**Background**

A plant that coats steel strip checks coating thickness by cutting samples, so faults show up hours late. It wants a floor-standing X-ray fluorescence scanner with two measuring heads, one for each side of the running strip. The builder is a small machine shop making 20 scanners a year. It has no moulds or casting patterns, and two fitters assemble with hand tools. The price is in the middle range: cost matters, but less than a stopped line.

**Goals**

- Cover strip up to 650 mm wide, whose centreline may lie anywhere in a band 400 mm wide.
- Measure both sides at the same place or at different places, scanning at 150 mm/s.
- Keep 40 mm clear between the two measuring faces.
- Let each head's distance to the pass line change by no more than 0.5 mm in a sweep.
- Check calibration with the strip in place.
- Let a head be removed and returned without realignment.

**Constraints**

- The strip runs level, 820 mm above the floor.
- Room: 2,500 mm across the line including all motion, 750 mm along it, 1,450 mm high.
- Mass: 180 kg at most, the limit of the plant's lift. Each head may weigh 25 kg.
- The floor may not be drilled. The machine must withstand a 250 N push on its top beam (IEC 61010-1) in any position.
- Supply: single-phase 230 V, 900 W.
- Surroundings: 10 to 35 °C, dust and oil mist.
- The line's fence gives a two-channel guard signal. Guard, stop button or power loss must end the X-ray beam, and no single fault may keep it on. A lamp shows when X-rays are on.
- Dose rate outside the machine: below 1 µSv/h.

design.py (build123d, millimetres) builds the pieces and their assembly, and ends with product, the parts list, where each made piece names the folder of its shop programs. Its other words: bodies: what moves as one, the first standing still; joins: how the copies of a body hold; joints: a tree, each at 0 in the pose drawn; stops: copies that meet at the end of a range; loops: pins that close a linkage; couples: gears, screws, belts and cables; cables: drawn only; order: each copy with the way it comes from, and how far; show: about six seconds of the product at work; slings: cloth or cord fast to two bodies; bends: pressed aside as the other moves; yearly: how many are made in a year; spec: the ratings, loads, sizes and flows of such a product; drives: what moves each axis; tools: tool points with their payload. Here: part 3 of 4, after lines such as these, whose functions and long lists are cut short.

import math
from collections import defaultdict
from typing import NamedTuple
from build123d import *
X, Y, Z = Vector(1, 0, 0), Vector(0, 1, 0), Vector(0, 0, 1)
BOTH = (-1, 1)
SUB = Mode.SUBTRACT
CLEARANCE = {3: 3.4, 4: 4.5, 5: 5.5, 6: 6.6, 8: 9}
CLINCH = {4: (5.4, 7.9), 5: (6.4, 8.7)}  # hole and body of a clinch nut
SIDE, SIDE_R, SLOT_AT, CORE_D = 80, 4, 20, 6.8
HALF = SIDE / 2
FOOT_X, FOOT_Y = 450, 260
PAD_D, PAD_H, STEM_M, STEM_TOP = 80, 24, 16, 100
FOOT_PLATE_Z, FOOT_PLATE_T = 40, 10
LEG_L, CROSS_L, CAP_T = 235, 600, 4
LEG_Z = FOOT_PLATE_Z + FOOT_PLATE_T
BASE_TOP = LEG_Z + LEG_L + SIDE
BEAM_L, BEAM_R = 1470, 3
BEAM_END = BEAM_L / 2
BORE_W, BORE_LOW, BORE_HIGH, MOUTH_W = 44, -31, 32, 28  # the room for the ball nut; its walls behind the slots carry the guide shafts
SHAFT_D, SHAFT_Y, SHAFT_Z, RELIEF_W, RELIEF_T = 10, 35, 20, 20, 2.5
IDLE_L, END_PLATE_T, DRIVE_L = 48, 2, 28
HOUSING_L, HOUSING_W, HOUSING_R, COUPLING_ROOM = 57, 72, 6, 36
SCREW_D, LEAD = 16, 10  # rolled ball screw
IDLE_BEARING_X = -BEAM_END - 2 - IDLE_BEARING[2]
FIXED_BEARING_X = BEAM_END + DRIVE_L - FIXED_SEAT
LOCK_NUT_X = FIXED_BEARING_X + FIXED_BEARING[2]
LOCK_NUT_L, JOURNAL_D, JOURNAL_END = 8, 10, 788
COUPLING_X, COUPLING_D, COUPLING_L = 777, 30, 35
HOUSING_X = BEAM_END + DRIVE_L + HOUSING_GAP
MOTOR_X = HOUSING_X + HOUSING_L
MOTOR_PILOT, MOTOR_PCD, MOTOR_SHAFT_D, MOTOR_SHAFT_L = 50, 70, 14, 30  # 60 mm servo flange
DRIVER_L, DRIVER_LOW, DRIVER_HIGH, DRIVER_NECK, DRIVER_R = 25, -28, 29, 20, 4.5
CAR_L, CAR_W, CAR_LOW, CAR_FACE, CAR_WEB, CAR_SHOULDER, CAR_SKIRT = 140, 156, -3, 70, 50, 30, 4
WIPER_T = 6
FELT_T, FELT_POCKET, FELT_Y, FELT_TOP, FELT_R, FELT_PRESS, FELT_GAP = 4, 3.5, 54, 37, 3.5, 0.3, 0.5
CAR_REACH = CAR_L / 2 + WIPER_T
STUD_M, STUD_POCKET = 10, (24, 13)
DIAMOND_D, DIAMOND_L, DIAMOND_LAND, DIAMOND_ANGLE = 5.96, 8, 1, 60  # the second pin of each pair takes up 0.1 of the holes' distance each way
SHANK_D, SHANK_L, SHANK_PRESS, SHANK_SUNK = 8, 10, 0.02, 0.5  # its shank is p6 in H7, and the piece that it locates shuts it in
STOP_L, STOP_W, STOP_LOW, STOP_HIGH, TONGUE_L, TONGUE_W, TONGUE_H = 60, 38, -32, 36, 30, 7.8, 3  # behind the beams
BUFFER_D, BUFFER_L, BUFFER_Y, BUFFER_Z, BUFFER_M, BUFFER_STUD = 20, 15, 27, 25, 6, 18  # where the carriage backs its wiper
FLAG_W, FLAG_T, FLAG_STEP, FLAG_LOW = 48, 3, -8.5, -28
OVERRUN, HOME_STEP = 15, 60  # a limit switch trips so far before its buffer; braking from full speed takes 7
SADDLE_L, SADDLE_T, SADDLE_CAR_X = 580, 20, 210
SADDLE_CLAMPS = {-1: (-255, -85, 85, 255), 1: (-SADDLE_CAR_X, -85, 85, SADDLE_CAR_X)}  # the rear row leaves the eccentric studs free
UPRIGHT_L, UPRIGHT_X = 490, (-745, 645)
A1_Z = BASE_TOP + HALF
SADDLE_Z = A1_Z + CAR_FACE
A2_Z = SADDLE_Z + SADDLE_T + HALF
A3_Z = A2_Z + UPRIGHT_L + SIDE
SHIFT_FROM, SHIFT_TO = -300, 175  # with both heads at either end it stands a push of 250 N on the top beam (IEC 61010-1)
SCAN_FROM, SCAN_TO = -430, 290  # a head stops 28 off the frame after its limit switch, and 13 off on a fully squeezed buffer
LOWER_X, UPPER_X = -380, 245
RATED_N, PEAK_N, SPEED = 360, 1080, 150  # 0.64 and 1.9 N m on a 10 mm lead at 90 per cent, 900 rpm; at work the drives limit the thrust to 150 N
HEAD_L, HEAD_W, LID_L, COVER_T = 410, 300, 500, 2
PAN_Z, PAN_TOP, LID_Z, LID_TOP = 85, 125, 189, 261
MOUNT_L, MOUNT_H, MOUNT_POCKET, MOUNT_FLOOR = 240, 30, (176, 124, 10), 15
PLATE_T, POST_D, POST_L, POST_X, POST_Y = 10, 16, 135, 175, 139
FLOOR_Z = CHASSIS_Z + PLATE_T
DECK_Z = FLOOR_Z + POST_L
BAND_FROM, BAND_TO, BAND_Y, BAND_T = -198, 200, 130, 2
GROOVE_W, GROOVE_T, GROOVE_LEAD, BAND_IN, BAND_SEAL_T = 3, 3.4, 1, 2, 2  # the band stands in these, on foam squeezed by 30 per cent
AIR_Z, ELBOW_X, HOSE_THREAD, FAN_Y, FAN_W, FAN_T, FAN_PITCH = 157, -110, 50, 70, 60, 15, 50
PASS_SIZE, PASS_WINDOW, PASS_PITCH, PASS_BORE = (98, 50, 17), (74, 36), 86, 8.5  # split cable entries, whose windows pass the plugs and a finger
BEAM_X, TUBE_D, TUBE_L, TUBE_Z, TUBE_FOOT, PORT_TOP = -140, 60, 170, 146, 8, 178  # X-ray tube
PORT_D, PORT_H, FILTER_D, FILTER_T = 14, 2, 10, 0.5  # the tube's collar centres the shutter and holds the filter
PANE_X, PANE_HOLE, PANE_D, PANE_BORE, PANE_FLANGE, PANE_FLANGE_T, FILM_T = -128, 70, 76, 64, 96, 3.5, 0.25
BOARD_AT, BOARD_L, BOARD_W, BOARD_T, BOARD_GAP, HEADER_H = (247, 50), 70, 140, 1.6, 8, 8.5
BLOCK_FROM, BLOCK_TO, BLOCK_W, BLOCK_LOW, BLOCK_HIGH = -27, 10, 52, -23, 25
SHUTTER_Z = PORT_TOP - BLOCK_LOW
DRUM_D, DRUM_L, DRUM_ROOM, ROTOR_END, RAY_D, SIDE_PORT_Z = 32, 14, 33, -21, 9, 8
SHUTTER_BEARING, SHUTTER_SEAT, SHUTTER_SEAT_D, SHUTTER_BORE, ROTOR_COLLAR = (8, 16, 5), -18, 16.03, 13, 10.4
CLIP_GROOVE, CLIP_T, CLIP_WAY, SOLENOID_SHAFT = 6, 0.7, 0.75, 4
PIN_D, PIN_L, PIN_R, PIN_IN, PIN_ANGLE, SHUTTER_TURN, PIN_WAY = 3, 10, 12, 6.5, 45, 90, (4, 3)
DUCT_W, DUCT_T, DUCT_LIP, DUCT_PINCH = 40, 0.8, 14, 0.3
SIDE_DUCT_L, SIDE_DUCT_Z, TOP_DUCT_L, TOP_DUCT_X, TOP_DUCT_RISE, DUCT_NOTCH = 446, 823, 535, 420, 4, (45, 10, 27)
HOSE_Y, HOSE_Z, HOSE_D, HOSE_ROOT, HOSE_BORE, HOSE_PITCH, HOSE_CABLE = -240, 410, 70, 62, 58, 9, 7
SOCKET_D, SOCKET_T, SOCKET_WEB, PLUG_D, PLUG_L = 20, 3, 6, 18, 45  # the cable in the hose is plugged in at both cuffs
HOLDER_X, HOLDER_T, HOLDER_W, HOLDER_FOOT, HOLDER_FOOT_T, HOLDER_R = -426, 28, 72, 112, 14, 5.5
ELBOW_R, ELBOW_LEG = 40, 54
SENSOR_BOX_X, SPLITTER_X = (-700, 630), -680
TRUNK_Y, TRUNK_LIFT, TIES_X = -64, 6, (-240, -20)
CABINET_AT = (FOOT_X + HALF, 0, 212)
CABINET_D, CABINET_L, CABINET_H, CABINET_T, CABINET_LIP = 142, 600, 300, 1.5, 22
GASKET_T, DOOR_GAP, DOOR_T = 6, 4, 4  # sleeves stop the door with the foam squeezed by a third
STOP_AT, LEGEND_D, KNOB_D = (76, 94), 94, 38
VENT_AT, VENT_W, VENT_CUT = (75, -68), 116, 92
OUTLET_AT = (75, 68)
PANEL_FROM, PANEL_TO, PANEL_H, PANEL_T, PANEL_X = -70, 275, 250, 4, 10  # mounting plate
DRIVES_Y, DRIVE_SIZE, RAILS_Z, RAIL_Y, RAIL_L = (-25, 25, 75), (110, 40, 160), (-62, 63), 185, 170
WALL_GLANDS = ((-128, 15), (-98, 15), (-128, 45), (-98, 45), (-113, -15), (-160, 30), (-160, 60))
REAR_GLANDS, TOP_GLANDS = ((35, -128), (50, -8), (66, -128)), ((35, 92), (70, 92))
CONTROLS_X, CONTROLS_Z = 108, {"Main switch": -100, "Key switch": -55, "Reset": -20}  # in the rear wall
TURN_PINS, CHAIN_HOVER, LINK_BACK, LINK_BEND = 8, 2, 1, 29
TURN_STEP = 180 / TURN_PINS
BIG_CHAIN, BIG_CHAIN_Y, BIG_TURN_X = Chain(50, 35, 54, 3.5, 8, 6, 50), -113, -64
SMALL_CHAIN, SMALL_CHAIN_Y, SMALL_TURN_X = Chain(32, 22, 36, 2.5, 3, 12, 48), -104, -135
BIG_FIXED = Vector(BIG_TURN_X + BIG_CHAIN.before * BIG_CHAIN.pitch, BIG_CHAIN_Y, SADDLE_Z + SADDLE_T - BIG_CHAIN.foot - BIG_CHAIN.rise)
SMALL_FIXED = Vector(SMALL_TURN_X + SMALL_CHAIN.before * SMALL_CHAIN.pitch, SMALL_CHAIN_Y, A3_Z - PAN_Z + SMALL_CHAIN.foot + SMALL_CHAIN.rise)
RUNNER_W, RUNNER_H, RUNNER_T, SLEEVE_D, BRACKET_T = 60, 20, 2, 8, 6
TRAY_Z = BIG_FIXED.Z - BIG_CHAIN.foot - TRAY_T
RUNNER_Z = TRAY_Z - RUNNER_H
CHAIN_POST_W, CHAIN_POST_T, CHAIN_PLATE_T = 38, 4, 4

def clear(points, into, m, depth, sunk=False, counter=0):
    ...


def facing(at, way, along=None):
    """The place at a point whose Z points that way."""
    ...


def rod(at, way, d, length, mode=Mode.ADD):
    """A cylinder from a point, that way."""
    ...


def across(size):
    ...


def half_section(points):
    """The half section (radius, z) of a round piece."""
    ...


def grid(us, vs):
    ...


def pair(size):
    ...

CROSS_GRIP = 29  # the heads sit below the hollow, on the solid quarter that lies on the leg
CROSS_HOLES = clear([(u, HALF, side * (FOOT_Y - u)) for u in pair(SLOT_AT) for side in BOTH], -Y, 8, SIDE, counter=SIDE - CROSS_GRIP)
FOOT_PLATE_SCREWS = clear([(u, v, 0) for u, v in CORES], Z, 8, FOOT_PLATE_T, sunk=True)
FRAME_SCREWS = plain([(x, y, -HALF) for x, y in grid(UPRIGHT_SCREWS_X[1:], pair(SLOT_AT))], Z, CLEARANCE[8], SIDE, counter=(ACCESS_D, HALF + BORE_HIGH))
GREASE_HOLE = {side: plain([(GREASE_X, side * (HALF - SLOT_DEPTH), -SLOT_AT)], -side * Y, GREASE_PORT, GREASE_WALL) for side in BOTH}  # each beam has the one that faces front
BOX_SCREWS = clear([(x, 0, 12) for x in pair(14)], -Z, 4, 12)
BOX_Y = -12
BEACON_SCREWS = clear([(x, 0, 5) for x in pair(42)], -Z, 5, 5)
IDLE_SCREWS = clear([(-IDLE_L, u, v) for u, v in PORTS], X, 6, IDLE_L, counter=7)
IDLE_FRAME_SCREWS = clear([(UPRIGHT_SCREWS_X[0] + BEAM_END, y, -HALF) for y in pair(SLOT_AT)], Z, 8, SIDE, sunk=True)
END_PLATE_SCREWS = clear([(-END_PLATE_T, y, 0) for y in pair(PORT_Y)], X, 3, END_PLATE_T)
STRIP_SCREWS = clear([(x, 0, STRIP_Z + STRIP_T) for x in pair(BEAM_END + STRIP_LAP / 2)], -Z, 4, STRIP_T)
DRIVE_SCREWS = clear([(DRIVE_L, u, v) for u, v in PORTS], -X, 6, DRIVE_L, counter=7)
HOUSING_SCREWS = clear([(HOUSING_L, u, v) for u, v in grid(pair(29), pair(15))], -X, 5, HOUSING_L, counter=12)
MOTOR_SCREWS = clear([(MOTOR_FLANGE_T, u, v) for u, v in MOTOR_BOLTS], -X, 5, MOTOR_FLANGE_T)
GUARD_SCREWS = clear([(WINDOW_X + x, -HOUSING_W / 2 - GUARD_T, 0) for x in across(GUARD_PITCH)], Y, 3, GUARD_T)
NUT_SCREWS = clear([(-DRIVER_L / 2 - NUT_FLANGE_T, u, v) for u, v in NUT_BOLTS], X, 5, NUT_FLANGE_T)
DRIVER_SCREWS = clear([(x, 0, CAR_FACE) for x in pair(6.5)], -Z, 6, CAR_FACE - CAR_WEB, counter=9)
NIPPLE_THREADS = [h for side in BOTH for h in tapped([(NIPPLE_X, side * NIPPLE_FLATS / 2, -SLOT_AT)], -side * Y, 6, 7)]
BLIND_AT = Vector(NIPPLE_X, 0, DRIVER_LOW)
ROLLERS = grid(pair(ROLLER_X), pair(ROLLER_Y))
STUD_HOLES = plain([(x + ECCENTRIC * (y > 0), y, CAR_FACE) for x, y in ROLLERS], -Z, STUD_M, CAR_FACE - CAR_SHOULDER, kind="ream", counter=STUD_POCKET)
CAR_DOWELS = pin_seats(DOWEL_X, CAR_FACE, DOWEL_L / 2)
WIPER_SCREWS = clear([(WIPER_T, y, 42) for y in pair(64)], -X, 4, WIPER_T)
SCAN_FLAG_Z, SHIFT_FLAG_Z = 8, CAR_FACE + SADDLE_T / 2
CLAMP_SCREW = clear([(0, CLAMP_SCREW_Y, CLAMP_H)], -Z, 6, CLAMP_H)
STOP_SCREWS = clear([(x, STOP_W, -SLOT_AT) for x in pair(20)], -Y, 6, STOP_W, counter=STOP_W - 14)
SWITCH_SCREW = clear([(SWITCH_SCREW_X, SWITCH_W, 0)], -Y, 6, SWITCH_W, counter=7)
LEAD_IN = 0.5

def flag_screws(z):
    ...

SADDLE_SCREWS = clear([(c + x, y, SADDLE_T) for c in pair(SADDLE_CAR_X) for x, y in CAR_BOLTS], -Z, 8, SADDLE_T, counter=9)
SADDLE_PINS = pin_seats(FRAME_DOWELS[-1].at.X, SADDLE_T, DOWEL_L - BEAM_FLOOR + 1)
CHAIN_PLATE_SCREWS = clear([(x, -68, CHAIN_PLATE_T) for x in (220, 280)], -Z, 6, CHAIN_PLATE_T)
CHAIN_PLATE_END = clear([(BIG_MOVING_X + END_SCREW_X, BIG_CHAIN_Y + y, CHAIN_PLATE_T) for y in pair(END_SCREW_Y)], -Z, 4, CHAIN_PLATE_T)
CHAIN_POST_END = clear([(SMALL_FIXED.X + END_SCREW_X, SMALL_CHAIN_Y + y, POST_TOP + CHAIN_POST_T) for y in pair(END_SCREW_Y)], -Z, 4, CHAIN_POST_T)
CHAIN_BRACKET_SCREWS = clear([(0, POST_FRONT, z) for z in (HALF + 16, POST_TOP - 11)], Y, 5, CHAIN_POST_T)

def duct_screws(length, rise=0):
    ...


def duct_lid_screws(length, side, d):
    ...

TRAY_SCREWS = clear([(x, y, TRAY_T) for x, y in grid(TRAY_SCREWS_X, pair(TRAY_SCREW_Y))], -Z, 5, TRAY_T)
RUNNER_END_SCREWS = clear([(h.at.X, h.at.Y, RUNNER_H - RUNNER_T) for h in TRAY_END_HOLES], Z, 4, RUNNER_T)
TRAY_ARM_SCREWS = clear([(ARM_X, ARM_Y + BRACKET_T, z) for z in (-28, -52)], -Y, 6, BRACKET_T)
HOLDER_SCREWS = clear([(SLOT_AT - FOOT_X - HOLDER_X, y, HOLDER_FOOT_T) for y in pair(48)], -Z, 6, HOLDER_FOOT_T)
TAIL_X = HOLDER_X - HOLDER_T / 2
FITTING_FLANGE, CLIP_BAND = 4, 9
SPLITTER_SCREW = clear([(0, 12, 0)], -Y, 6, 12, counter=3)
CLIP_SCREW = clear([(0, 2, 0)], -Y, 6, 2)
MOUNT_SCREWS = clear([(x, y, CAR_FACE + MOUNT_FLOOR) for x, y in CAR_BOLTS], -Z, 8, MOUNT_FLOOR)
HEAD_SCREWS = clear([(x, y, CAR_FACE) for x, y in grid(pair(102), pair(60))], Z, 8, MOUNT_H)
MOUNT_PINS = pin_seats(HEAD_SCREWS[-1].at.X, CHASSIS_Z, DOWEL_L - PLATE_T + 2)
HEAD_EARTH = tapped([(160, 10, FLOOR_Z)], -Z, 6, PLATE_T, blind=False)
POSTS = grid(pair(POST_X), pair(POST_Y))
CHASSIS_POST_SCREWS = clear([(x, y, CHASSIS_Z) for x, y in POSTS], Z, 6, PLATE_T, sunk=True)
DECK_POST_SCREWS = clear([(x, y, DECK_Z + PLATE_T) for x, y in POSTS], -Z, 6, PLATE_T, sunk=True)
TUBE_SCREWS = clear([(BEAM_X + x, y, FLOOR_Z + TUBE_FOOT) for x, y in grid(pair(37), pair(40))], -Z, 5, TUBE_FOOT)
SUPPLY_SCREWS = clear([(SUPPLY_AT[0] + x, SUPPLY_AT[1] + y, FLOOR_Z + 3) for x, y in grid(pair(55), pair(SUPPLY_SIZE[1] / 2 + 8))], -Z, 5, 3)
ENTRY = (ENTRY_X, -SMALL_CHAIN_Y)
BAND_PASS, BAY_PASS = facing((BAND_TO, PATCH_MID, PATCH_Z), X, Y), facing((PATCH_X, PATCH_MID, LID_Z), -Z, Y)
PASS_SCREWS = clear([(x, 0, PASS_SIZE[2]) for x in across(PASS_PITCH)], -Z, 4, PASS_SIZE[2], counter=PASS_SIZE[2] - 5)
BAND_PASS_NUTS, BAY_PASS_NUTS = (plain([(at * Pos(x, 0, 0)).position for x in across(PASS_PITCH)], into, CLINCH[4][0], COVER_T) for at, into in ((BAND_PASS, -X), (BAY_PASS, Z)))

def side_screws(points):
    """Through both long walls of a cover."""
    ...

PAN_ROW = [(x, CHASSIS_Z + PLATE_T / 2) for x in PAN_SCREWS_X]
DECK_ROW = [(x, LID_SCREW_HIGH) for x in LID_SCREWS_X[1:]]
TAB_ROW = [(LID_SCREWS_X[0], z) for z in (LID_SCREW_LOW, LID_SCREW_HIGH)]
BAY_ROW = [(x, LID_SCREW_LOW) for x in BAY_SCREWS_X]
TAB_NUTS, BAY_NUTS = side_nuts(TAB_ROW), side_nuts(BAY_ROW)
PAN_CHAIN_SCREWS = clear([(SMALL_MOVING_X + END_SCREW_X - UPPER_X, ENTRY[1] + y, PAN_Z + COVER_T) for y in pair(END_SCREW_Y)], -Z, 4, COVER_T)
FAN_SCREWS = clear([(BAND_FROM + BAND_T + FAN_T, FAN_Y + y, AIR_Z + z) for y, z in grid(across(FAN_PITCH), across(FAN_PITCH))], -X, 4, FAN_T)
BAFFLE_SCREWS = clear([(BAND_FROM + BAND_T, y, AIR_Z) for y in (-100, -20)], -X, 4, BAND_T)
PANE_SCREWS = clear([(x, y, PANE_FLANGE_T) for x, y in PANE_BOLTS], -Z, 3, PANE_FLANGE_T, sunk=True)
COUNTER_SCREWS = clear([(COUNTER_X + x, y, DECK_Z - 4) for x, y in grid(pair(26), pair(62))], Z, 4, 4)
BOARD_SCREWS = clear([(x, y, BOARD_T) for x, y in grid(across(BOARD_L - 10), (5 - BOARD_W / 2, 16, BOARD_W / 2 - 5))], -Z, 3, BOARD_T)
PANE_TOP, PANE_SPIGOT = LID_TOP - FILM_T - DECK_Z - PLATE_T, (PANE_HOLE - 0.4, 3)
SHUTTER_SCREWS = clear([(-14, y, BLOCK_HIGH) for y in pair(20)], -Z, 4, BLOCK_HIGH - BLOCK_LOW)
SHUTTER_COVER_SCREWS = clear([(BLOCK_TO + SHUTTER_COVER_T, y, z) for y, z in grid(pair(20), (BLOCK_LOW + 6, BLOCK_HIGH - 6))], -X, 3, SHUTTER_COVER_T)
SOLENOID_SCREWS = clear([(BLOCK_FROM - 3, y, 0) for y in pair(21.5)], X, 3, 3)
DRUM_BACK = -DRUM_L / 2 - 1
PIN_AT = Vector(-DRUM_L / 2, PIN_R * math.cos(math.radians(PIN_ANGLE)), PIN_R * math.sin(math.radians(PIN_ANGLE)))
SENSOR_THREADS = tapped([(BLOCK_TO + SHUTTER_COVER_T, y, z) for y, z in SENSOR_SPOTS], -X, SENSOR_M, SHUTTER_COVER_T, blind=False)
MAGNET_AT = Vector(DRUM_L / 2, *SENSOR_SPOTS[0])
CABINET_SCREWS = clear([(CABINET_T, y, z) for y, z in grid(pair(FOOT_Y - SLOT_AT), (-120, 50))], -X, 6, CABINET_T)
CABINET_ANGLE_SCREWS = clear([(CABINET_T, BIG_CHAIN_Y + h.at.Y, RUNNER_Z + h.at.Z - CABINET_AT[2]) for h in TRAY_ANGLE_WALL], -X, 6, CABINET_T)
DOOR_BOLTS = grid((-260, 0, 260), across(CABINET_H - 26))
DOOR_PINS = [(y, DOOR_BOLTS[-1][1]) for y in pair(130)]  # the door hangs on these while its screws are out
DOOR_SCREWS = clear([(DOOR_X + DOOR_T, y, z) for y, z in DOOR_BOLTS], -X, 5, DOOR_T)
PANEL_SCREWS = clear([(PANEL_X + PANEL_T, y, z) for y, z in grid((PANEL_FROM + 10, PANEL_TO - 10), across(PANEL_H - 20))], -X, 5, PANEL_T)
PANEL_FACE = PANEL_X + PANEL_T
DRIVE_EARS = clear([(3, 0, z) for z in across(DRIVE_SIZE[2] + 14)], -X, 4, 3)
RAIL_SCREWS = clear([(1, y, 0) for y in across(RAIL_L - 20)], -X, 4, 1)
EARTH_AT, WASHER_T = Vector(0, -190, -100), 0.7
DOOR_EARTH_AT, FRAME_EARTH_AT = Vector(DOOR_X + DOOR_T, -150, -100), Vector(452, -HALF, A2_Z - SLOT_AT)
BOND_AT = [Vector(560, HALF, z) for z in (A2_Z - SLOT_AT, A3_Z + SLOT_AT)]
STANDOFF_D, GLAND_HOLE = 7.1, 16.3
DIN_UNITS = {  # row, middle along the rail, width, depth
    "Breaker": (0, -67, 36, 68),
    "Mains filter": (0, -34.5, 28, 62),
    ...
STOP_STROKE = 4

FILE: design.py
def sleeve(d, bore, length):
    with BuildPart() as body:
        rod((0, 0, 0), Z, d, length)
        rod((0, 0, 0), Z, bore, length, SUB)
    return body.part


def dowel(d, length):
    with BuildPart() as pin:
        rod((0, 0, 0), Z, d, length)
        chamfer(pin.edges().filter_by(GeomType.CIRCLE), d / 10)
    return pin.part


def make_diamond_pin():
    """Its head bears on two lands at +Y and -Y, and is relieved along X, toward the round dowel of its pair."""
    shank, head, top = (SHANK_D + SHANK_PRESS) / 2, DIAMOND_D / 2, SHANK_L + DIAMOND_L
    land, slope = math.sqrt(head**2 - (DIAMOND_LAND / 2) ** 2), math.tan(math.radians(DIAMOND_ANGLE / 2))
    waist = DIAMOND_LAND / 2 + land * slope
    with BuildPart() as pin:
        revolve(half_section([(0, 0), (shank - LEAD_IN, 0), (shank, LEAD_IN), (shank, SHANK_L), (head, SHANK_L), (head, top - LEAD_IN), (head - LEAD_IN, top), (0, top)]))
        with BuildSketch(Plane.XY.offset(SHANK_L)):
            Circle(SHANK_D)
            Polygon((waist, 0), (0, waist / slope), (-waist, 0), (0, -waist / slope), align=None, mode=SUB)
        extrude(amount=DIAMOND_L, mode=SUB)
    return pin.part


def gland(m, flats, dome, height, bore):
    with BuildPart() as body:
        revolve(half_section([(bore / 2, -8), (m / 2, -8), (m / 2, 0), (0.48 * m, 0), (0.48 * m, 5.5), (dome / 2, 5.5), (dome / 2, height - 5), (0.48 * m, height), (bore / 2, height)]))
        with BuildSketch():
            RegularPolygon(flats / 2, 6, major_radius=False)
            Circle(bore / 2, mode=SUB)
        extrude(amount=3.5)
    return body.part


def make_blanking_plug():
    with BuildPart() as plug:
        rod((0, 0, 0), Z, 20, 3)
        rod((0, 0, 0), -Z, 16, 11)
    return plug.part


CONNECTOR_KNEE, CONNECTOR_WAY, CONNECTOR_L = 9 * Z, Vector(-2, 0, 1).normalized(), 36


def make_head_connector():
    """An angled plug on its M16 panel socket."""
    with BuildPart() as connector:
        rod((0, 0, 0), -Z, 16, 11)
        rod((0, 0, 0), Z, 20, 16)
        rod(CONNECTOR_KNEE, CONNECTOR_WAY, 14, CONNECTOR_L)
    return connector.part


def make_earth_stud():
    with BuildPart() as pin:
        rod((0, 0, 0), Z, 6, 16)
        chamfer(pin.edges().sort_by(Axis.Z)[-1], 0.6)
    return pin.part


def clinch_nut(m):
    bore, shank, body = (d / 2 for d in (m, *CLINCH[m]))
    with BuildPart() as nut:
        revolve(half_section([(bore, -0.9), (shank, -0.9), (shank, 0), (body, 0), (body, 2), (bore, 2)]))
    return nut.part


def make_standoff():
    with BuildPart() as standoff:
        rod((0, 0, 0), Z, STANDOFF_D, PANEL_X)
        rod((0, 0, 0), Z, 5, PANEL_X, SUB)
    return standoff.part


def make_e_clip():
    with BuildPart() as clip:
        with BuildSketch():
            Circle(6)
            Circle(CLIP_GROOVE / 2, mode=SUB)
            Polygon((0, -2.6), (6, -2.8), (6, 2.8), (0, 2.6), align=None, mode=SUB)
        extrude(amount=CLIP_T)
    return clip.part


# ---------------------------------------------------------------- putting it together

HERE = Location()
places, bodies, slot_nuts = defaultdict(list), defaultdict(list, base=[]), defaultdict(list)
joins, joints, couples, stops, loops, bends, drives, tools, cables = ([] for _ in range(9))


def turned(frame, way):
    return (frame * Pos(way)).position - frame.position


def listed(vector):
    return [round(v, 3) + 0 for v in vector]


class Bench:
    """Where a group is built: it keeps each copy's place and body, and the steps in their order."""

    def __init__(self, name, body, frame=HERE):
        self.name, self.body, self.frame, self.steps = name, body, frame, []

    def place(self, piece, spot=HERE, body=None):
        places[piece].append(self.frame * spot)
        copy = f"{piece}-{len(places[piece])}"
        bodies[body or self.body].append(copy)
        return copy

    def put(self, copies, way=None, travel=30):
        """The way is a direction, or the straight moves from the place outward."""
        if isinstance(way, list):
            self.steps.append({"put": copies, "path": [listed(turned(self.frame, move)) for move in way]})
        else:
            self.steps.append({"put": copies, **({"from": listed(turned(self.frame, way)), "travel": travel} if way else {})})

    def fit(self, piece, spot=HERE, way=None, travel=30, body=None):
        copy = self.place(piece, spot, body)
        self.put([copy], way, travel)
        return copy

    def take(self, group, way=None, travel=30):
        self.steps.append({"group": group.name, "steps": group.steps})
        self.put(["@" + group.name], way, travel)

    def aside(self, name, spot=HERE, body=None):
        return Bench(name, body or self.body, self.frame * spot)

    def screw(self, kind, length, holes, on=HERE, body=None, slot=None, sunk_in=0):
        """Screws in the holes of the piece that lies at on; slot is the profile that takes their nuts, and its direction."""
        m = next(m for m, d in CLEARANCE.items() if d == holes[0].d)
        for way in {tuple(h.into): h.into for h in holes}.values():
            row = [h for h in holes if h.into == way]
            self.put([self.place(f"{kind} screw M{m}x{length}", on * facing(h.at + way * h.counter[1], -way), body) for h in row], turned(on, -way), length + sunk_in + 2)
        for h in holes if slot else ():
            face = self.frame * on * facing(h.at + h.into * h.depth, -h.into)
            slot_nuts[slot[0]].append(Bench("", body or self.body).place("Slot nut", facing(face.position, turned(face, Z), slot[1])))

    def gland(self, m, at, way, wall, piece=None, reach=None):
        self.fit(piece or f"Gland M{m}", facing(at, way, X if abs(way.Z) else Z), way, 12)
        self.fit(f"Gland nut M{m}", facing(Vector(at) - way * wall, -way, X if abs(way.Z) else Z), [-10 * way, *reach] if reach else -way, 10)

    def clinch(self, sheet, holes):
        for h in holes:
            press(self.fit("Clinch nut M4", facing(h.at + h.into * h.depth, h.into), h.into, 10), sheet)

    def locating_pins(self, piece, holes, on=HERE):
        """A round dowel places what sits on the piece, and a diamond pin, pressed in with its lands across the line of the two, keeps it from turning."""
        for pin, h in zip(("Dowel", "Diamond pin"), holes):
            press(self.fit(pin, on * Pos(h.at - h.depth * Z), Z), piece)

    def cable_entry(self, at):
        self.fit("Cable entry", at, turned(at, Z), 10)
        self.screw("Button", 10, PASS_SCREWS, at, sunk_in=PASS_SIZE[2])

    def earth_stud(self, sheet, at, way, wall):
        """Pressed through a wall whose coat is masked there; the nut draws the lugs onto a toothed washer."""
        press(self.fit("Earth stud", facing(at, way), -way, 20), sheet)
        self.fit("Earth washer", facing(at + wall * way, way), way, 20)
        self.fit("Earth nut", facing(at + (wall + WASHER_T) * way, way), way, 20)

    def earth_screw(self, length, at, way, wall, slot=None):
        """Its toothed washer, and its slot nut if it has one, bite through the coats."""
        self.fit("Earth washer", facing(at, way), way, 5)
        self.screw("Button", length, clear([at + WASHER_T * way], -way, 6, wall + WASHER_T), slot=slot)

    def joint(self, name, kind, on, moves, at, axis, **more):
        joints.append({"name": name, "type": kind, "on": on, "moves": moves, "at": listed((self.frame * Pos(at)).position), "axis": listed(turned(self.frame, axis)), **more})


def press(*copies):
    joins.append([*copies, "press"])


def bearing(bench, name, spot, way, turning):
    rings = bench.place(f"{name} outer ring", spot), bench.place(f"{name} inner ring", spot, turning)
    bench.put(list(rings), way, 45)
    return rings


def build_trestle(side):
    key = "left" if side < 0 else "right"
    bench = Bench(f"{key} trestle", "base", Pos(side * FOOT_X, 0, 0) * Rot(0, 0, 90 + 90 * side))
    top = Pos(0, 0, BASE_TOP - HALF) * Rot(90, 0, 0)
    member = bench.fit("Cross member", top)
    bench.put(slot_nuts[f"{key} cross member"], Y, CROSS_L)
    for y in pair(FOOT_Y):
        at, name = Pos(0, y, 0), f"{'front' if y * side > 0 else 'rear'} {key} leg"
        leg = bench.aside(name, at)
        leg.fit("Leg", Pos(0, 0, LEG_Z))
        leg.put(slot_nuts[name], Z, LEG_L)
        leg.fit("Foot plate", Pos(0, 0, FOOT_PLATE_Z), -Z)
        leg.screw("Sunk", 30, FOOT_PLATE_SCREWS, Pos(0, 0, FOOT_PLATE_Z))
        foot = leg.aside(name + " foot")
        foot.put([foot.place("Foot pad"), foot.place("Foot stem")])
        foot.fit("Foot nut", Pos(0, 0, FOOT_PLATE_Z - 8), Z, STEM_TOP)
        leg.take(foot, -Z, STEM_TOP)
        bench.take(leg, -Z)
    bench.screw("Cap", 45, CROSS_HOLES, top, sunk_in=SIDE - CROSS_GRIP)
    for way in (Y, -Y):
        press(bench.fit("End cap", facing(Vector(0, 0, BASE_TOP - HALF) + way * CROSS_L / 2, way, X), way), member)
    return bench

def build_carriage(module, axis, name, body, spot, shafts, with_flag):
    bench = module.aside(name, spot, body)
    carriage = bench.fit("Carriage")
    for k, ((x, y), hole) in enumerate(zip(ROLLERS, STUD_HOLES), 1):
        at, wheel = Pos(x, y, SHAFT_Z), f"{name} roller {k}"
        roller = bench.place("Track roller", at, wheel)
        bench.put([bench.place("Eccentric stud" if y > 0 else "Plain stud", at), roller], -Z, 75)
        bench.fit("Stud nut", Pos(hole.at - STUD_POCKET[1] * Z), Z, 15)
        bench.joint(wheel, "hinge", body, wheel, at.position, Z)
        couples.append({"follows": wheel, "drive": axis, "between": [roller, shafts[(spot * at).position.Y > 0]], "friction": True})
    bench.locating_pins(carriage, CAR_DOWELS)
    if with_flag:
        bench.fit("Scan flag", HERE, Y)
        bench.screw("Button", 8, flag_screws(SCAN_FLAG_Z))
    module.take(bench, math.copysign(1, spot.position.X) * X, BEAM_END + CAR_REACH + 90 - abs(spot.position.X))
    wipers = []
    for side in BOTH:
        at = Pos(spot.position) * Rot(0, 0, 90 - 90 * side) * Pos(CAR_L / 2, 0, 0)
        for turn in (0, 180):
            pad = at * Pos(FELT_POCKET - FELT_T / 2, 0, 0) * Rot(0, 0, turn)
            module.fit("Felt", pad, turned(pad, Y), 10, body)
        wipers.append(module.fit("Wiper", at, [side * WIPER_T * X, 50 * Z], body=body))
        module.screw("Button", 12, WIPER_SCREWS, at, body)
    return wipers


def build_module(axis, beam_piece, fixed, moving, frame, carriages, travel, switches):
    """One linear axis; the last of its carriages takes the ball nut."""
    bench, spindle = Bench(f"{axis} module", fixed, frame), f"{axis} screw"
    rear = HERE if turned(frame, Y).Y > 0 else Rot(0, 0, 180)
    upright = HERE if rear is HERE else Rot(180, 0, 0)
    body = bench.fit(beam_piece)
    shafts = [bench.fit("Guide shaft", Pos(0, y, SHAFT_Z), X, BEAM_L + 20) for y in pair(SHAFT_Y)]
    joins.extend([shaft, body, "crimp"] for shaft in shafts)  # the groove's lips are rolled onto the shaft
    bench.put(slot_nuts[axis], X, BEAM_L)
    for h in GREASE_HOLE[-1 if rear is HERE else 1]:
        press(bench.fit("Port plug", facing(h.at, h.into), -h.into, 20), body)
    seals = [bench.fit(f"{axis} slot seal", Pos(0, 0, (BORE_HIGH + HALF) / 2) * Rot(90 - 90 * side, 0, 0), [-side * 3 * Y, 10 * Z]) for side in BOTH]
    joins.extend([seal, body, "glue"] for seal in seals)
    flank = rear if len(carriages) == 1 else Rot(0, 0, 180)
    for x in switches:
        at = Pos(x, 0, 0) * flank * Pos(0, HALF, -SLOT_AT)
        bench.fit("Switch", at, turned(flank, Y), 20)
        bench.screw("Cap", 20, SWITCH_SCREW, at, slot=(axis, X))

    nut_at, set_ = Pos(carriages[-1], 0, 0), bench.aside(f"{axis} screw set")
    ball_screw, ball_nut = set_.place("Ball screw", HERE, spindle), set_.place("Ball nut", nut_at, moving)
    set_.put([ball_screw, ball_nut])
    driver = set_.fit("Nut driver", nut_at, X, JOURNAL_END + DRIVER_L - carriages[-1], moving)
    set_.screw("Cap", 20, NUT_SCREWS, nut_at, moving)
    for h in NIPPLE_THREADS:
        set_.fit("Grease nipple", nut_at * facing(h.at, -h.into, X), -h.into, 10, moving)
    set_.fit("Set screw", nut_at * facing(BLIND_AT, -Z), -Z, 10, moving)
    idle_rings = bearing(set_, "Idle bearing", facing((IDLE_BEARING_X, 0, 0), X), -X, spindle)
    bench.take(set_, X, BEAM_L + 30)
    bends.extend([seal, driver] for seal in seals)
    wipers = [build_carriage(bench, axis, f"{axis} carriage {k}", moving, Pos(x, 0, 0) * rear, shafts, len(carriages) == 1) for k, x in enumerate(carriages, 1)]

    idle_at, drive_at, housing_at, motor_at = Pos(-BEAM_END, 0, 0), Pos(BEAM_END, 0, 0), Pos(HOUSING_X, 0, 0) * upright, Pos(MOTOR_X, 0, 0) * upright
    bench.fit("Idle block", idle_at, -X)
    bench.screw("Cap", 60, IDLE_SCREWS, idle_at)
    bench.fit("End plate", idle_at * Pos(-IDLE_L, 0, 0), -X)
    bench.screw("Button", 8, END_PLATE_SCREWS, idle_at * Pos(-IDLE_L, 0, 0))
    drive_block = bench.fit("Drive block", drive_at, X, 60)
    bench.screw("Cap", 40, DRIVE_SCREWS, drive_at)
    fixed_rings = bearing(bench, "Fixed bearing", facing((FIXED_BEARING_X, 0, 0), X), X, spindle)
    bench.fit("Lock nut", facing((LOCK_NUT_X, 0, 0), X), X, 30, spindle)
    bench.screw("Cap", 20, DRIVER_SCREWS, nut_at, moving)  # tightened once the driver has settled on the screw, which now runs in both its bearings
    bench.fit("Motor housing", housing_at, X, HOUSING_L)
    bench.screw("Cap", 55, HOUSING_SCREWS, housing_at)  # tightened crosswise, to 4 N m
    motor = bench.aside(f"{axis} motor")
    stator, rotor = motor.place("Motor stator", motor_at), motor.place("Motor rotor", motor_at, spindle)
    motor.put([motor.place("Motor flange", motor_at), stator, rotor])
    coupling = motor.fit("Coupling", facing((COUPLING_X, 0, 0), X), -X, MOTOR_SHAFT_L, spindle)
    bench.take(motor, X, HOUSING_L)
    bench.screw("Cap", 20, MOTOR_SCREWS, motor_at)
    bench.fit("Coupling guard", housing_at, turned(upright, -Y), 10)
    bench.screw("Button", 8, GUARD_SCREWS, housing_at)
    bench.fit("Cover strip", HERE, X, BEAM_L + 230)
    bench.screw("Button", 8, STRIP_SCREWS)
    press(fixed_rings[0], drive_block)  # the lock nut clamps its inner ring
    press(idle_rings[1], ball_screw)  # its outer ring floats in the seat
    joins.extend([coupling, shaft, "clamp"] for shaft in (ball_screw, rotor))

    for side, end, x, wiper in ((-1, travel[0], carriages[0], wipers[0][0]), (1, travel[1], carriages[-1], wipers[-1][1])):
        face = x + end + side * (CAR_REACH + BUFFER_L)
        at = Pos(face + side * STOP_L / 2, 0, 0) * rear * Pos(0, HALF, 0)
        bench.fit("Stop block", at, turned(rear, Y))
        bench.screw("Cap", 25, STOP_SCREWS, at, slot=(axis, X), sunk_in=STOP_SCREWS[0].counter[1])
        buffer = bench.fit("Buffer", facing((Pos(face, 0, 0) * rear * Pos(0, HALF + BUFFER_Y, BUFFER_Z)).position, -side * X), -side * X, BUFFER_STUD + 2)
        stops.append({"joint": axis, "at": end, "between": [wiper, buffer]})

    bench.joint(axis, "slide", fixed, moving, nut_at.position, X, range=list(travel))
    bench.joint(spindle, "hinge", fixed, spindle, (0, 0, 0), X)
    couples.append({"follows": spindle, "drive": axis, "ratio": -360 / LEAD, "between": [ball_screw, ball_nut], "unit": True})
    drives.append({"joint": axis, "by": [stator, rotor], "rated": RATED_N, "peak": PEAK_N, "speed": SPEED, "brake": False})
    return bench


def clamp_beam(bench, rows, z, slot=None):
    for x, side in [(x, side) for side, xs in rows.items() for x in xs]:
        at = Pos(x, side * HALF, z) * Rot(0, 0, 90 - 90 * side)
        bench.fit("Beam clamp", at, side * Y, 10)
        bench.screw("Cap", 35, CLAMP_SCREW, at, slot=slot and slot(x))


def build_shutter(head):
    bench, turning = head.aside(f"{head.body} shutter unit", Pos(BEAM_X, 0, SHUTTER_Z)), f"{head.body} shutter"
    block = bench.fit("Shutter block")
    core = bench.aside(f"{head.body} shutter core")
    rotor = core.fit("Shutter rotor", body=turning)
    joins.append([core.fit("Reference slug", HERE, -Z, DRUM_D, turning), rotor, "glue"])
    press(core.fit("Stop pin", facing(PIN_AT + PIN_IN * X, -X), -X, 12, turning), rotor)
    joins.append([core.fit("Magnet", facing(MAGNET_AT, -X), X, 5, turning), rotor, "glue"])
    for k in (1, 2):
        outer, inner = bearing(core, "Shutter bearing", facing((DRUM_BACK - k * SHUTTER_BEARING[2], 0, 0), X), -X, turning)
        joins.append([outer, block, "glue"])  # retaining compound, so that no press force crosses the balls
        press(inner, rotor)
    joins.append([core.fit("E clip", facing((SHUTTER_SEAT, 0, 0), -X, Y), -Y, 12, turning), rotor, "snap"])
    bench.take(core, X, 32)
    solenoid, shaft = bench.place("Solenoid"), bench.place("Solenoid shaft", HERE, turning)
    bench.put([solenoid, shaft], -X, 20)
    bench.screw("Cap", 8, SOLENOID_SCREWS)
    press(shaft, rotor)
    bench.fit("Shutter cover", HERE, X)
    bench.screw("Cap", 8, SHUTTER_COVER_SCREWS)
    bench.put([bench.place("Shutter sensor", facing(h.at, X, Y)) for h in SENSOR_THREADS], X, 10)
    press(bench.fit("Collimator", Pos(0, 0, BLOCK_HIGH), Z), block)
    bench.joint(turning, "hinge", head.body, turning, (0, 0, 0), X, range=[0, SHUTTER_TURN])
    drives.append({"joint": turning, "by": [solenoid, shaft], "rated": 0.02, "peak": 0.05, "speed": 900})
    head.fit("Beam filter", Pos(BEAM_X, 0, PORT_TOP + PORT_H), Z, 5)
    head.take(bench, Z)
    head.screw("Cap", 55, SHUTTER_SCREWS, Pos(BEAM_X, 0, SHUTTER_Z))


def chain_spots(chain, start):
    """The place of each link, and last of the moving end."""
    spots = [start]
    for k in range(chain.links):
        spots.append(spots[-1] * Pos(chain.pitch, 0, 0) * Rot(0, -chain_bends(chain, 0)[k + 1], 0))
    return spots


def chain_bends(chain, moved):
    """The angle at each pin once the moving end has gone so far along X. While two pins take over, the turn tightens a little."""
    first, part = divmod(chain.before - moved / (2 * chain.pitch), 1)
    tighter = 1.76 * part * (1 - part)
    ends = {first: (1 - part) * TURN_STEP - (TURN_PINS - 1) * tighter / 2, first + TURN_PINS: part * TURN_STEP - (TURN_PINS - 1) * tighter / 2}
    return [ends.get(k, TURN_STEP + tighter if first < k < first + TURN_PINS else 0) for k in range(chain.links + 1)]


BIG_SPOTS = chain_spots(BIG_CHAIN, Pos(BIG_FIXED) * Rot(0, 0, 180))
SMALL_SPOTS = chain_spots(SMALL_CHAIN, Pos(SMALL_FIXED) * Rot(0, 180, 0))


def hang_chain(bench, name, chain, spots, fixed, moving):
    links = [f"{name} link {k}".lower() for k in range(1, chain.links + 1)]
    for k, (link, before, spot, bend) in enumerate(zip(links, [fixed, *links], spots, chain_bends(chain, 0)), 1):
        bench.steps.append({"put": [bench.place(f"{name} link", spot, link)], "in_place": "opened"})
        bench.joint(f"{name} pin {k}".lower(), "hinge", before, link, spot.position, turned(spot, -Y), range=[-LINK_BACK - bend, LINK_BEND - bend], limp=True)
    loops.append({"between": [links[-1], moving], "at": listed(spots[-1].position), "axis": [0, 1, 0]})


def build_head(body, frame, upper):
    bench = Bench(body + " unit", body, frame)
    chassis = bench.fit("Chassis")
    joins.append([bench.fit("Band seal", Pos(0, 0, FLOOR_Z - GROOVE_T), Z, 10), chassis, "glue"])
    press(bench.fit("Grommet" if upper else "Blind grommet", Pos(*ENTRY, FLOOR_Z), Z, 10), chassis)
    bench.earth_screw(8, HEAD_EARTH[0].at, Z, 0)
    bench.put([bench.place("Post", Pos(x, y, FLOOR_Z)) for x, y in POSTS], Z)
    bench.screw("Sunk", 20, CHASSIS_POST_SCREWS)
    for piece, length, holes in (("Xray tube", 16, TUBE_SCREWS), ("Tube supply", 12, SUPPLY_SCREWS)):
        bench.fit(piece, HERE, Z)
        bench.screw("Cap", length, holes)
    build_shutter(bench)

    shield = bench.aside(body + " shield")
    shield.clinch(shield.fit("Outlet band"), BAND_PASS_NUTS)
    shield.fit("Baffle", HERE, -X)
    shield.fit("Fan", HERE, X)
    shield.screw("Cap", 25, FAN_SCREWS)
    shield.cable_entry(BAND_PASS)
    shield.fit("Inlet band", HERE, Z, POST_L)
    shield.screw("Button", 10, BAFFLE_SCREWS)
    shield.fit("Air filter" if upper else "Hose elbow", Pos(ELBOW_X, -BAND_Y, AIR_Z), -Y)
    shield.fit("Hose nut", facing((ELBOW_X, BAND_T - BAND_Y, AIR_Z), Y, X), Y, 15)
    if not upper:
        shield.fit("Hose socket", facing((ELBOW_X - ELBOW_LEG + SOCKET_T, HOSE_Y, AIR_Z), -X), -X, 40)
    bench.take(shield, Z, POST_L + 20)

    deck, pane, board = bench.aside(body + " deck"), Pos(PANE_X, 0, DECK_Z + PLATE_T), Pos(*BOARD_AT, DECK_Z - BOARD_GAP) * Rot(180, 0, 0)
    plate = deck.fit("Deck")
    joins.append([deck.fit("Band seal", Pos(0, 0, DECK_Z + GROOVE_T - BAND_SEAL_T), -Z, 10), plate, "glue"])
    ring = deck.fit("Window ring", pane, Z)
    deck.screw("Sunk", 12, PANE_SCREWS, pane)
    joins.append([deck.fit("Window film", pane * Pos(0, 0, PANE_TOP), Z), ring, "glue"])
    deck.fit("Counter", HERE, -Z)
    deck.screw("Cap", 12, COUNTER_SCREWS)
    deck.put([deck.place("Spacer", board * Pos(h.at.X, h.at.Y, -BOARD_GAP)) for h in BOARD_SCREWS], -Z)
    deck.fit("Head board", board, -Z)
    deck.screw("Cap", 16, BOARD_SCREWS, board)
    bench.take(deck, Z, 70)
    bench.screw("Sunk", 20, DECK_POST_SCREWS)

    lid, bay, pan = (bench.aside(f"{body} {name}") for name in ("lid", "bay", "pan"))
    end = lid.aside(body + " lid end")
    end.clinch(end.fit("Lid end"), TAB_NUTS)
    lid.fit("Lid")
    lid.take(end, -X)
    lid.screw("Button", 6, side_screws(TAB_ROW))
    bench.take(lid, Z, 80)
    bench.screw("Button", 8, side_screws(DECK_ROW))
    bay.clinch(bay.fit("Bay"), BAY_NUTS + BAY_PASS_NUTS)
    bench.take(bay, X, 100)
    bench.screw("Button", 6, side_screws(BAY_ROW))
    bench.cable_entry(BAY_PASS)
    pan.fit("Pan")
    pan.gland(16, (*ENTRY, PAN_Z), -Z, COVER_T, "Head connector" if upper else "Blanking plug")
    if upper:
        pan.fit("Small chain moving end", frame.inverse() * SMALL_SPOTS[-1], -Z)
        pan.screw("Button", 8, PAN_CHAIN_SCREWS)
    bench.take(pan, -Z, 45)
    bench.screw("Button", 8, side_screws(PAN_ROW))
    return bench


def mount_head(bench, body, frame, upper):
    here = Bench(body, body, frame)
    mount = here.fit("Head mount", HERE, Z)  # up to 4 of shims under each mount close the gap between the heads from 48 to 40
    here.screw("Cap", 30, MOUNT_SCREWS, sunk_in=MOUNT_H - MOUNT_FLOOR)
    here.locating_pins(mount, MOUNT_PINS)
    here.take(build_head(body, frame, upper), [30 * Z, 1.5 * HEAD_W * Y])
    for side in BOTH:
        here.screw("Cap", 40, [h for h in HEAD_SCREWS if h.at.Y * side > 0])
    bench.steps += here.steps
    tools.append({"on": mount, "at": listed((frame * Pos(BEAM_X, 0, LID_TOP)).position), "payload_kg": 25})


def build_cabinet():
    bench = Bench("cabinet", "base", Pos(CABINET_AT))
    box = bench.fit("Cabinet")
    for y, z in DOOR_BOLTS:
        press(bench.fit("Clinch nut M5", facing((CABINET_D - CABINET_T, y, z), -X), [-10 * X, -z / 4 * Z, 30 * X]), box)
    for y, z in DOOR_PINS:
        press(bench.fit("Door pin", facing((CABINET_D - CABINET_T, y, z), X), [-20 * X, -z / 4 * Z, 40 * X]), box)
    for h in PANEL_SCREWS:
        press(bench.fit("Standoff", facing((0, h.at.Y, h.at.Z), X), -X, 15), box)
    bench.earth_stud(box, EARTH_AT, X, CABINET_T)
    bench.fit("Tray angle", Pos(-CABINET_AT[0], BIG_CHAIN_Y, RUNNER_Z - CABINET_AT[2]), -X)
    bench.screw("Button", 8, CABINET_ANGLE_SCREWS)
    for at, way in [((0, y, z), -X) for y, z in WALL_GLANDS] + [((x, CABINET_L / 2, z), Y) for x, z in REAR_GLANDS] + [((x, y, CABINET_H / 2), Z) for x, y in TOP_GLANDS]:
        bench.gland(16, at, way, CABINET_T, reach=[Vector(0, -at[1] / 4, -at[2] / 4), CABINET_D * X])
    for piece, (x, z), way in (("Filter fan", VENT_AT, -Y), ("Outlet filter", OUTLET_AT, Y)):
        joins.append([bench.fit(piece, facing(Vector(x, 0, z) + way * CABINET_L / 2, way, X), way, 50), box, "snap"])
    face = facing((STOP_AT[0], -CABINET_L / 2, STOP_AT[1]), -Y, X)
    bench.fit("Legend disc", face, -Y)
    fit_control(bench, "Stop", "emergency stop", face, 1, "slide", STOP_STROKE)
    return bench


def fit_control(bench, piece, joint, face, disc, kind, travel):
    """A switch in a 22 mm hole of the cabinet's wall, on a legend disc of that thickness."""
    knob, way = f"{piece} knob", turned(face, Z)
    parts = [bench.place(f"{piece} body", face * Pos(0, 0, disc)), bench.place(knob, face * Pos(0, 0, disc), knob.lower())]
    bench.put(parts, way, 50)
    bench.fit("Stop nut", face * Pos(0, 0, -CABINET_T) * Rot(180, 0, 0), -way, 50)
    bench.joint(joint, kind, "base", knob.lower(), face.position, -way, range=[0, travel], holds_by=parts)


def build_panel():
    bench = Bench("panel", "base", Pos(CABINET_AT))
    bench.fit("Mounting plate")
    for y in DRIVES_Y:
        bench.fit("Servo drive", Pos(PANEL_FACE, y, 0), X)
        bench.screw("Button", 8, DRIVE_EARS, Pos(PANEL_FACE, y, 0))
    rails = []
    for z in RAILS_Z:
        rails.append(bench.fit("DIN rail", Pos(PANEL_FACE, RAIL_Y, z), X))
        bench.screw("Button", 6, RAIL_SCREWS, Pos(PANEL_FACE, RAIL_Y, z))
    for name, (row, y, _, _) in DIN_UNITS.items():
        joins.append([bench.fit(name, Pos(PANEL_FACE, RAIL_Y + y, RAILS_Z[row]), X, 10), rails[row], "snap"])
    return bench


def fit_duct(bench, piece, spot, length, side, slot, rise=0):
    way = turned(spot, Z)
    channel = bench.fit(piece, spot, way, 10)
    bench.screw("Button", 12, duct_screws(length, rise), spot, slot=slot, sunk_in=DUCT_W)
    joins.append([bench.fit(piece + " lid", spot, way, 16), channel, "clamp"])
    bench.put([bench.place("Tapping screw", spot * facing(h.at, -h.into)) for h in duct_lid_screws(length, side, 3.2)], turned(spot, side * Y), 10)


LOWER_AXIS, UPPER_AXIS = Pos(0, 0, A2_Z), Pos(0, 0, A3_Z) * Rot(180, 0, 0)
LOWER_HEAD, UPPER_HEAD = Pos(LOWER_X, 0, 0) * LOWER_AXIS, Pos(UPPER_X, 0, 0) * UPPER_AXIS
TRIP = FLAG_W / 2 - OVERRUN
SCAN_SWITCHES, SHIFT_SWITCHES = (SCAN_FROM - TRIP, SCAN_FROM - TRIP + HOME_STEP, SCAN_TO + TRIP), (SHIFT_FROM - TRIP, FLAG_W / 2 + OVERRUN, SHIFT_TO + TRIP)
CLIPS = (Pos(480, -HALF, A2_Z - SLOT_AT) * Rot(180, 0, 0), *(Pos(UPRIGHT_X[1] - SLOT_AT, -HALF, z) * Rot(0, 90, 0) * Rot(0, 0, 180) for z in (610, 1010)))


def build_frame():
    bench = Bench("O-frame", "frame")
    bench.take(build_module("A2", "Lower beam", "frame", "lower head", LOWER_AXIS, [LOWER_X], (SCAN_FROM - LOWER_X, SCAN_TO - LOWER_X), SCAN_SWITCHES))
    for x, name in zip(UPRIGHT_X, ("left upright", "right upright")):
        bench.fit("Upright", Pos(x, 0, A2_Z + HALF), Z)
        bench.put(slot_nuts[name], Z, UPRIGHT_L)
    bench.take(build_module("A3", "Upper beam", "frame", "upper head", UPPER_AXIS, [UPPER_X], (SCAN_FROM - UPPER_X, SCAN_TO - UPPER_X), SCAN_SWITCHES), Z)
    for axis, frame, way, profile in (("A2", LOWER_AXIS, -Y, "Lower beam-1"), ("A3", UPPER_AXIS, Y, "Upper beam-1")):
        bench.screw("Cap", 30, FRAME_SCREWS, frame, sunk_in=HALF + BORE_HIGH)
        for h in FRAME_SCREWS:
            press(bench.fit("Access cap", frame * Pos(h.at), turned(frame, -Z), 10), profile)
        bench.screw("Sunk", 100, IDLE_FRAME_SCREWS, frame * Pos(-BEAM_END, 0, 0))
        at = frame * Pos(SPLITTER_X, 0, 0) * Rot(0, 0, 180) * Pos(0, HALF, -SLOT_AT)
        bench.fit("Splitter", at, way)
        bench.screw("Cap", 20, SPLITTER_SCREW, at, slot=(axis, X))
    for x in SENSOR_BOX_X:
        at = Pos(x, BOX_Y, A2_Z - HALF) * Rot(180, 0, 0)
        bench.fit("Sensor box", at, -Z)
        bench.screw("Cap", 20, BOX_SCREWS, at)
    for x, name in zip(UPRIGHT_X, ("left upright", "right upright")):
        fit_duct(bench, "Side duct", facing((x + HALF, -SLOT_AT, SIDE_DUCT_Z), X, Z), SIDE_DUCT_L, -1, (name, Z))
    fit_duct(bench, "Top duct", facing((TOP_DUCT_X, -HALF, A3_Z + SLOT_AT + TOP_DUCT_RISE), -Y, X), TOP_DUCT_L, 1, ("A3", X), TOP_DUCT_RISE)
    for at, slot in zip(CLIPS, (("A2", X), ("right upright", Z), ("right upright", Z))):
        bench.fit("Cable clip", at, -Y)
        bench.screw("Button", 12, CLIP_SCREW, at, slot=slot)
    bench.earth_screw(12, FRAME_EARTH_AT, -Y, 0, ("A2", X))
    for at, axis in zip(BOND_AT, ("A2", "A3")):
        bench.earth_screw(12, at, Y, 0, (axis, X))
    top, post = Pos(0, 0, A3_Z + HALF + CHAIN_POST_T), Pos(0, 0, A3_Z)
    bench.fit("Chain post", post, Z)
    bench.put([bench.place(f"Beacon {part}", top) for part in ("base", "lens", "cap")], Z)
    bench.screw("Button", 16, BEACON_SCREWS, top)
    bench.fit("Chain bracket", post, -Y)
    bench.screw("Button", 10, CHAIN_BRACKET_SCREWS, post)
    bench.fit("Small chain fixed end", SMALL_SPOTS[0] * Pos(-SMALL_CHAIN.pitch, 0, 0), -X, 50)
    bench.screw("Button", 10, CHAIN_POST_END, post)
    return bench


def build_scanner():
    bench, frame = Bench("scanner", "base"), Bench("", "frame")
    bench.take(build_trestle(-1))
    bench.take(build_trestle(1), X)
    bench.take(build_module("A1", "Shift beam", "base", "frame", Pos(0, 0, A1_Z), pair(SADDLE_CAR_X), (SHIFT_FROM, SHIFT_TO), SHIFT_SWITCHES), Z)
    clamp_beam(bench, dict.fromkeys(BOTH, [x - SLOT_AT for x in pair(FOOT_X)]), BASE_TOP, lambda x: ("left cross member" if x < 0 else "right cross member", Y))

    bench.take(build_cabinet(), X, 130)
    bench.earth_screw(12, Vector(CABINET_AT) + CABINET_SCREWS[0].at, X, CABINET_T, ("front right leg", Z))
    for h in CABINET_SCREWS[1:]:
        bench.screw("Button", 12, [h], Pos(CABINET_AT), slot=(f"{'front' if h.at.Y < 0 else 'rear'} right leg", Z))
    bench.take(build_panel(), X, CABINET_D)
    bench.screw("Button", 10, PANEL_SCREWS, Pos(CABINET_AT))
    rear_wall = bench.aside("controls", Pos(CABINET_AT))
    for piece, z in CONTROLS_Z.items():
        fit_control(rear_wall, piece, piece.lower(), facing((CONTROLS_X, CABINET_L / 2, z), Y, X), 0, *(("slide", STOP_STROKE) if piece == "Reset" else ("hinge", 90)))
    bench.steps += rear_wall.steps
    joins.append([bench.fit("Gasket", Pos(CABINET_AT), X), "Cabinet-1", "glue"])
    bench.put([bench.place("Door sleeve", Pos(CABINET_AT) * facing((CABINET_D, y, z), X)) for y, z in DOOR_BOLTS], X, 10)
    door = bench.aside("door", Pos(CABINET_AT))
    door.earth_stud(door.fit("Door"), DOOR_EARTH_AT, -X, DOOR_T)
    bench.take(door, X)
    bench.screw("Button", 12, DOOR_SCREWS, Pos(CABINET_AT))

    under, floor = Pos(0, BIG_CHAIN_Y, RUNNER_Z), Pos(0, BIG_CHAIN_Y, TRAY_Z)
    bench.fit("Tray arm", under, Y)
    bench.screw("Button", 16, TRAY_ARM_SCREWS, under, slot=("front left leg", Z))
    tray = bench.aside("tray")
    tray.fit("Tray runner", under)
    tray.put([tray.place("Sleeve", under * Pos(h.at.X, h.at.Y, RUNNER_T)) for h in TRAY_SCREWS], Z)
    tray.fit("Chain tray", floor, Z)
    tray.fit("Big chain fixed end", BIG_SPOTS[0] * Pos(-BIG_CHAIN.pitch, 0, 0), Z)
    tray.screw("Button", 10, RUNNER_END_SCREWS, under, sunk_in=RUNNER_H)
    bench.take(tray, Z)
    bench.screw("Button", 30, TRAY_SCREWS, floor)
    holder = Pos(HOLDER_X, HOSE_Y, BASE_TOP)
    bench.fit("Hose holder", holder, Z)
    bench.screw("Cap", 25, HOLDER_SCREWS, holder, slot=("left cross member", Y))
    tail = bench.fit("Hose tail", Pos(TAIL_X, HOSE_Y, HOSE_Z), -X, 45)
    bench.fit("Hose nut", facing((TAIL_X + HOLDER_T, HOSE_Y, HOSE_Z), X, Y), X, 15)
    bench.fit("Hose socket", facing((TAIL_X - FITTING_FLANGE + SOCKET_T, HOSE_Y, HOSE_Z), -X), -X, 40)

    saddle, top = Pos(0, 0, SADDLE_Z), Pos(0, 0, SADDLE_Z + SADDLE_T)
    shift_flag = Pos(0, 0, A1_Z) * Rot(0, 0, 180)
    plate = frame.fit("Saddle", saddle, Z)
    frame.screw("Cap", 30, SADDLE_SCREWS, saddle)
    frame.locating_pins(plate, SADDLE_PINS, saddle)
    frame.fit("Shift flag", shift_flag, -Y)
    frame.screw("Button", 10, flag_screws(SHIFT_FLAG_Z), shift_flag)
    frame.take(build_frame(), Z)
    clamp_beam(frame, SADDLE_CLAMPS, SADDLE_Z + SADDLE_T)
    joins.extend([frame.fit("Tie mount", top * Pos(x, TRUNK_Y, 0), -Y), plate, "glue"] for x in TIES_X)
    frame.fit("Chain plate", top, -Y)
    frame.screw("Button", 16, CHAIN_PLATE_SCREWS, top)
    frame.fit("Big chain moving end", BIG_SPOTS[-1], -Z)
    frame.screw("Button", 10, CHAIN_PLATE_END, top)
    bench.steps += frame.steps
    mount_head(bench, "lower head", LOWER_HEAD, False)
    mount_head(bench, "upper head", UPPER_HEAD, True)
    hang_chain(bench, "Big chain", BIG_CHAIN, BIG_SPOTS, "base", "frame")
    hang_chain(bench, "Small chain", SMALL_CHAIN, SMALL_SPOTS, "frame", "upper head")
    hose = bench.fit("Hose", Pos(0, HOSE_Y, 0), -X)
    joins.extend([hose, fitting, "clamp"] for fitting in (tail, "Hose elbow-1"))
    return bench.steps


def without_empty(steps):
    return [{**s, "steps": without_empty(s["steps"])} if "group" in s else s for s in steps if s.get("group") or s["put"]]


order = without_empty(build_scanner())

# ---------------------------------------------------------------- wiring

EARTH_GREEN = "green plastic"


def route(body, d, corners, frame=HERE):
    """The points of a cable along straight runs, with bends of more than three diameters' radius."""
    corners = [(frame * Pos(c)).position for c in corners]
    runs = [b - a for a, b in zip(corners, corners[1:])]
    points = [(corners[0], runs[0])]
    for corner, a, b in zip(corners[1:], runs, runs[1:]):
        cut = 3.3 * d * math.tan(math.radians(a.get_angle(b) / 2))
        points += [(corner - a.normalized() * min(cut, 0.95 * (corner - points[-1][0]).length), a), (corner + b.normalized() * min(cut, 0.95 * b.length), b)]
    return [[body, listed(at), listed(way.normalized())] for at, way in [*points, (corners[-1], runs[-1])]]


def through_chain(name, chain, spots, y, inward=0):
    return [[f"{name} link {k}", listed((spot * Pos(chain.pitch / 2, 0, inward)).position + y * Y), listed(turned(spot, X))] for k, spot in enumerate(spots[:-1], 1)]


def cable(d, *legs, finish="black rubber"):
    cables.append({"d": d, "finish": finish, "through": [point for leg in legs for point in leg]})


def lead(body, d, corners, frame=HERE, finish="black rubber"):
    cable(d, route(body, d, corners, frame), finish=finish)


def terminal(name, x, end, along=0):
    """A terminal on the top (1) or bottom (-1) of a unit in the cabinet; the drives go by their axis."""
    if name in DIN_UNITS:
        row, y, _, _ = DIN_UNITS[name]
        return Vector(CABINET_AT) + Vector(x, RAIL_Y + y + along, RAILS_Z[row] + 45 * end)
    return Vector(CABINET_AT) + Vector(x, DRIVES_Y[("A2", "A3", "A1").index(name)] + along, end * DRIVE_SIZE[2] / 2)


def arch(a, b, z):
    return [a, (a.X, a.Y, z), (b.X, b.Y, z), b]


def wire_cabinet():
    grey, green, (x0, _, z0) = "grey plastic", EARTH_GREEN, CABINET_AT
    for a, b, x, end, z in (
        ("Breaker", "Mains filter", 40, -1, 86),
        ("Mains filter", "Contactor", 52, 1, 212),
        ("Contactor", "A1", 60, -1, 84),
        ("A1", "A3", 45, -1, 110),
        ("A3", "A2", 75, -1, 110),
        ("Controller", "Safety relay", 62, 1, 337),
        ("Controller", "Terminal strip", 37, 1, 341),
        ("Safety relay", "Terminal strip", 51, 1, 337),
        ("Controller", "A1", 25, 1, 337),
        ("A1", "A3", 50, 1, 310),
        ("A3", "A2", 60, 1, 310),
        ("Safety relay", "A1", 109, 1, 337),
        ("A1", "A3", 115, 1, 310),
        ("A3", "A2", 109, 1, 310),
    ):
        lead("base", 4, arch(terminal(a, x, end), terminal(b, x, end), z), finish=grey)
    for upper, lower, x in (("Power supply", "Fuse unit", 68), ("Controller", "Fuse unit", 60), ("Safety relay", "Contactor", 78)):
        lead("base", 4, arch(terminal(upper, x, -1), terminal(lower, x, 1), 212), finish=grey)
    for upper, lower, x, y, finish in (("Power supply", "Mains filter", 60, -47, grey), ("Safety relay", "Fuse unit", 42, 40, grey), ("Terminal strip", "Fuse unit", 34, 64, grey), ("Terminal strip", "Terminal block", 28, 76, green)):
        lead("base", 4, [terminal(name, x, end, y - DIN_UNITS[name][1]) for name, end in ((upper, -1), (lower, 1))], finish=finish)
    backs = {name: Vector(x0 + CONTROLS_X, CABINET_L / 2 - 46, z0 + z) for name, z in CONTROLS_Z.items()}
    for start, level, pole in ((terminal("Terminal block", 45, -1), 74, -6 * X), (terminal("Breaker", 28, 1), 216, 6 * X)):
        back = backs["Main switch"] + pole
        lead("base", 4, arch(start, back - 26 * Y, level) + [back], finish=grey)
    for (name, along), pole in grid((("Key switch", -6), ("Reset", 4)), across(4)):
        start, back = terminal("Safety relay", CONTROLS_X + pole, -1, along), backs[name] + pole * X
        lead("base", 3, [start, (start.X, start.Y, back.Z), back], finish=grey)
    stop, relay = Vector(x0 + STOP_AT[0], 45 - CABINET_L / 2, z0 + STOP_AT[1]), terminal("Safety relay", 100, 1)
    lead("base", 4, [stop, stop + 25 * Y, (relay.X, -230, 352), (relay.X, relay.Y, 352), relay], finish=grey)
    fan, fuse = Vector(x0 + VENT_AT[0], 45 - CABINET_L / 2, z0 + VENT_AT[1]), terminal("Fuse unit", 68, -1, -12)
    lead("base", 4, arch(fuse, fan + 50 * Y, 69) + [fan], finish=grey)
    guard, relay = Vector(CABINET_AT) + Vector(REAR_GLANDS[2][0], 280, REAR_GLANDS[2][1]), terminal("Safety relay", 93, -1, -8)
    lead("base", 6, [(guard.X, 420, 3), (guard.X, 360, 3), (guard.X, 360, guard.Z), guard, (relay.X, relay.Y, guard.Z), relay])
    earth, stud_at = terminal("Terminal block", 25, -1, 5), Vector(CABINET_AT) + EARTH_AT
    lead("base", 3, [earth, (earth.X, earth.Y, 72), (earth.X, stud_at.Y, 72), (stud_at.X + 8, stud_at.Y, stud_at.Z - 20), stud_at + Vector(8, 0, -3)], finish=green)
    leg, door = Vector(CABINET_AT) + CABINET_SCREWS[0].at, Vector(CABINET_AT) + DOOR_EARTH_AT
    lead("base", 4, [stud_at + Vector(10, -3, 0), (leg.X + 8.5, leg.Y + 20, stud_at.Z), leg + Vector(2, 5, 0)], finish=green)
    lead("base", 4, [stud_at + Vector(10, 3, 0), (stud_at.X + 10, -120, stud_at.Z), (560, -90, 80), (door.X - 13, -110, door.Z), door + Vector(-13, 3, 0)], finish=green)
    for d, (x, z), name, along in ((8, REAR_GLANDS[0], "Terminal block", -4), (6, REAR_GLANDS[1], "Controller", 0)):
        end = terminal(name, x, -1, along)
        lead("base", d, [(end.X, 420, d / 2), (end.X, 360, d / 2), (end.X, 360, z0 + z), (end.X, end.Y, z0 + z), end])


def from_cabinet(end, gland_at, height):
    """From a terminal's top over the drives, and out of a gland in the cabinet's inner wall."""
    y, z = gland_at[0], CABINET_AT[2] + gland_at[1]
    return [end, (end.X, end.Y, height), (end.X, y, height), (end.X, y, z), (CABINET_AT[0] - 38, y, z)]
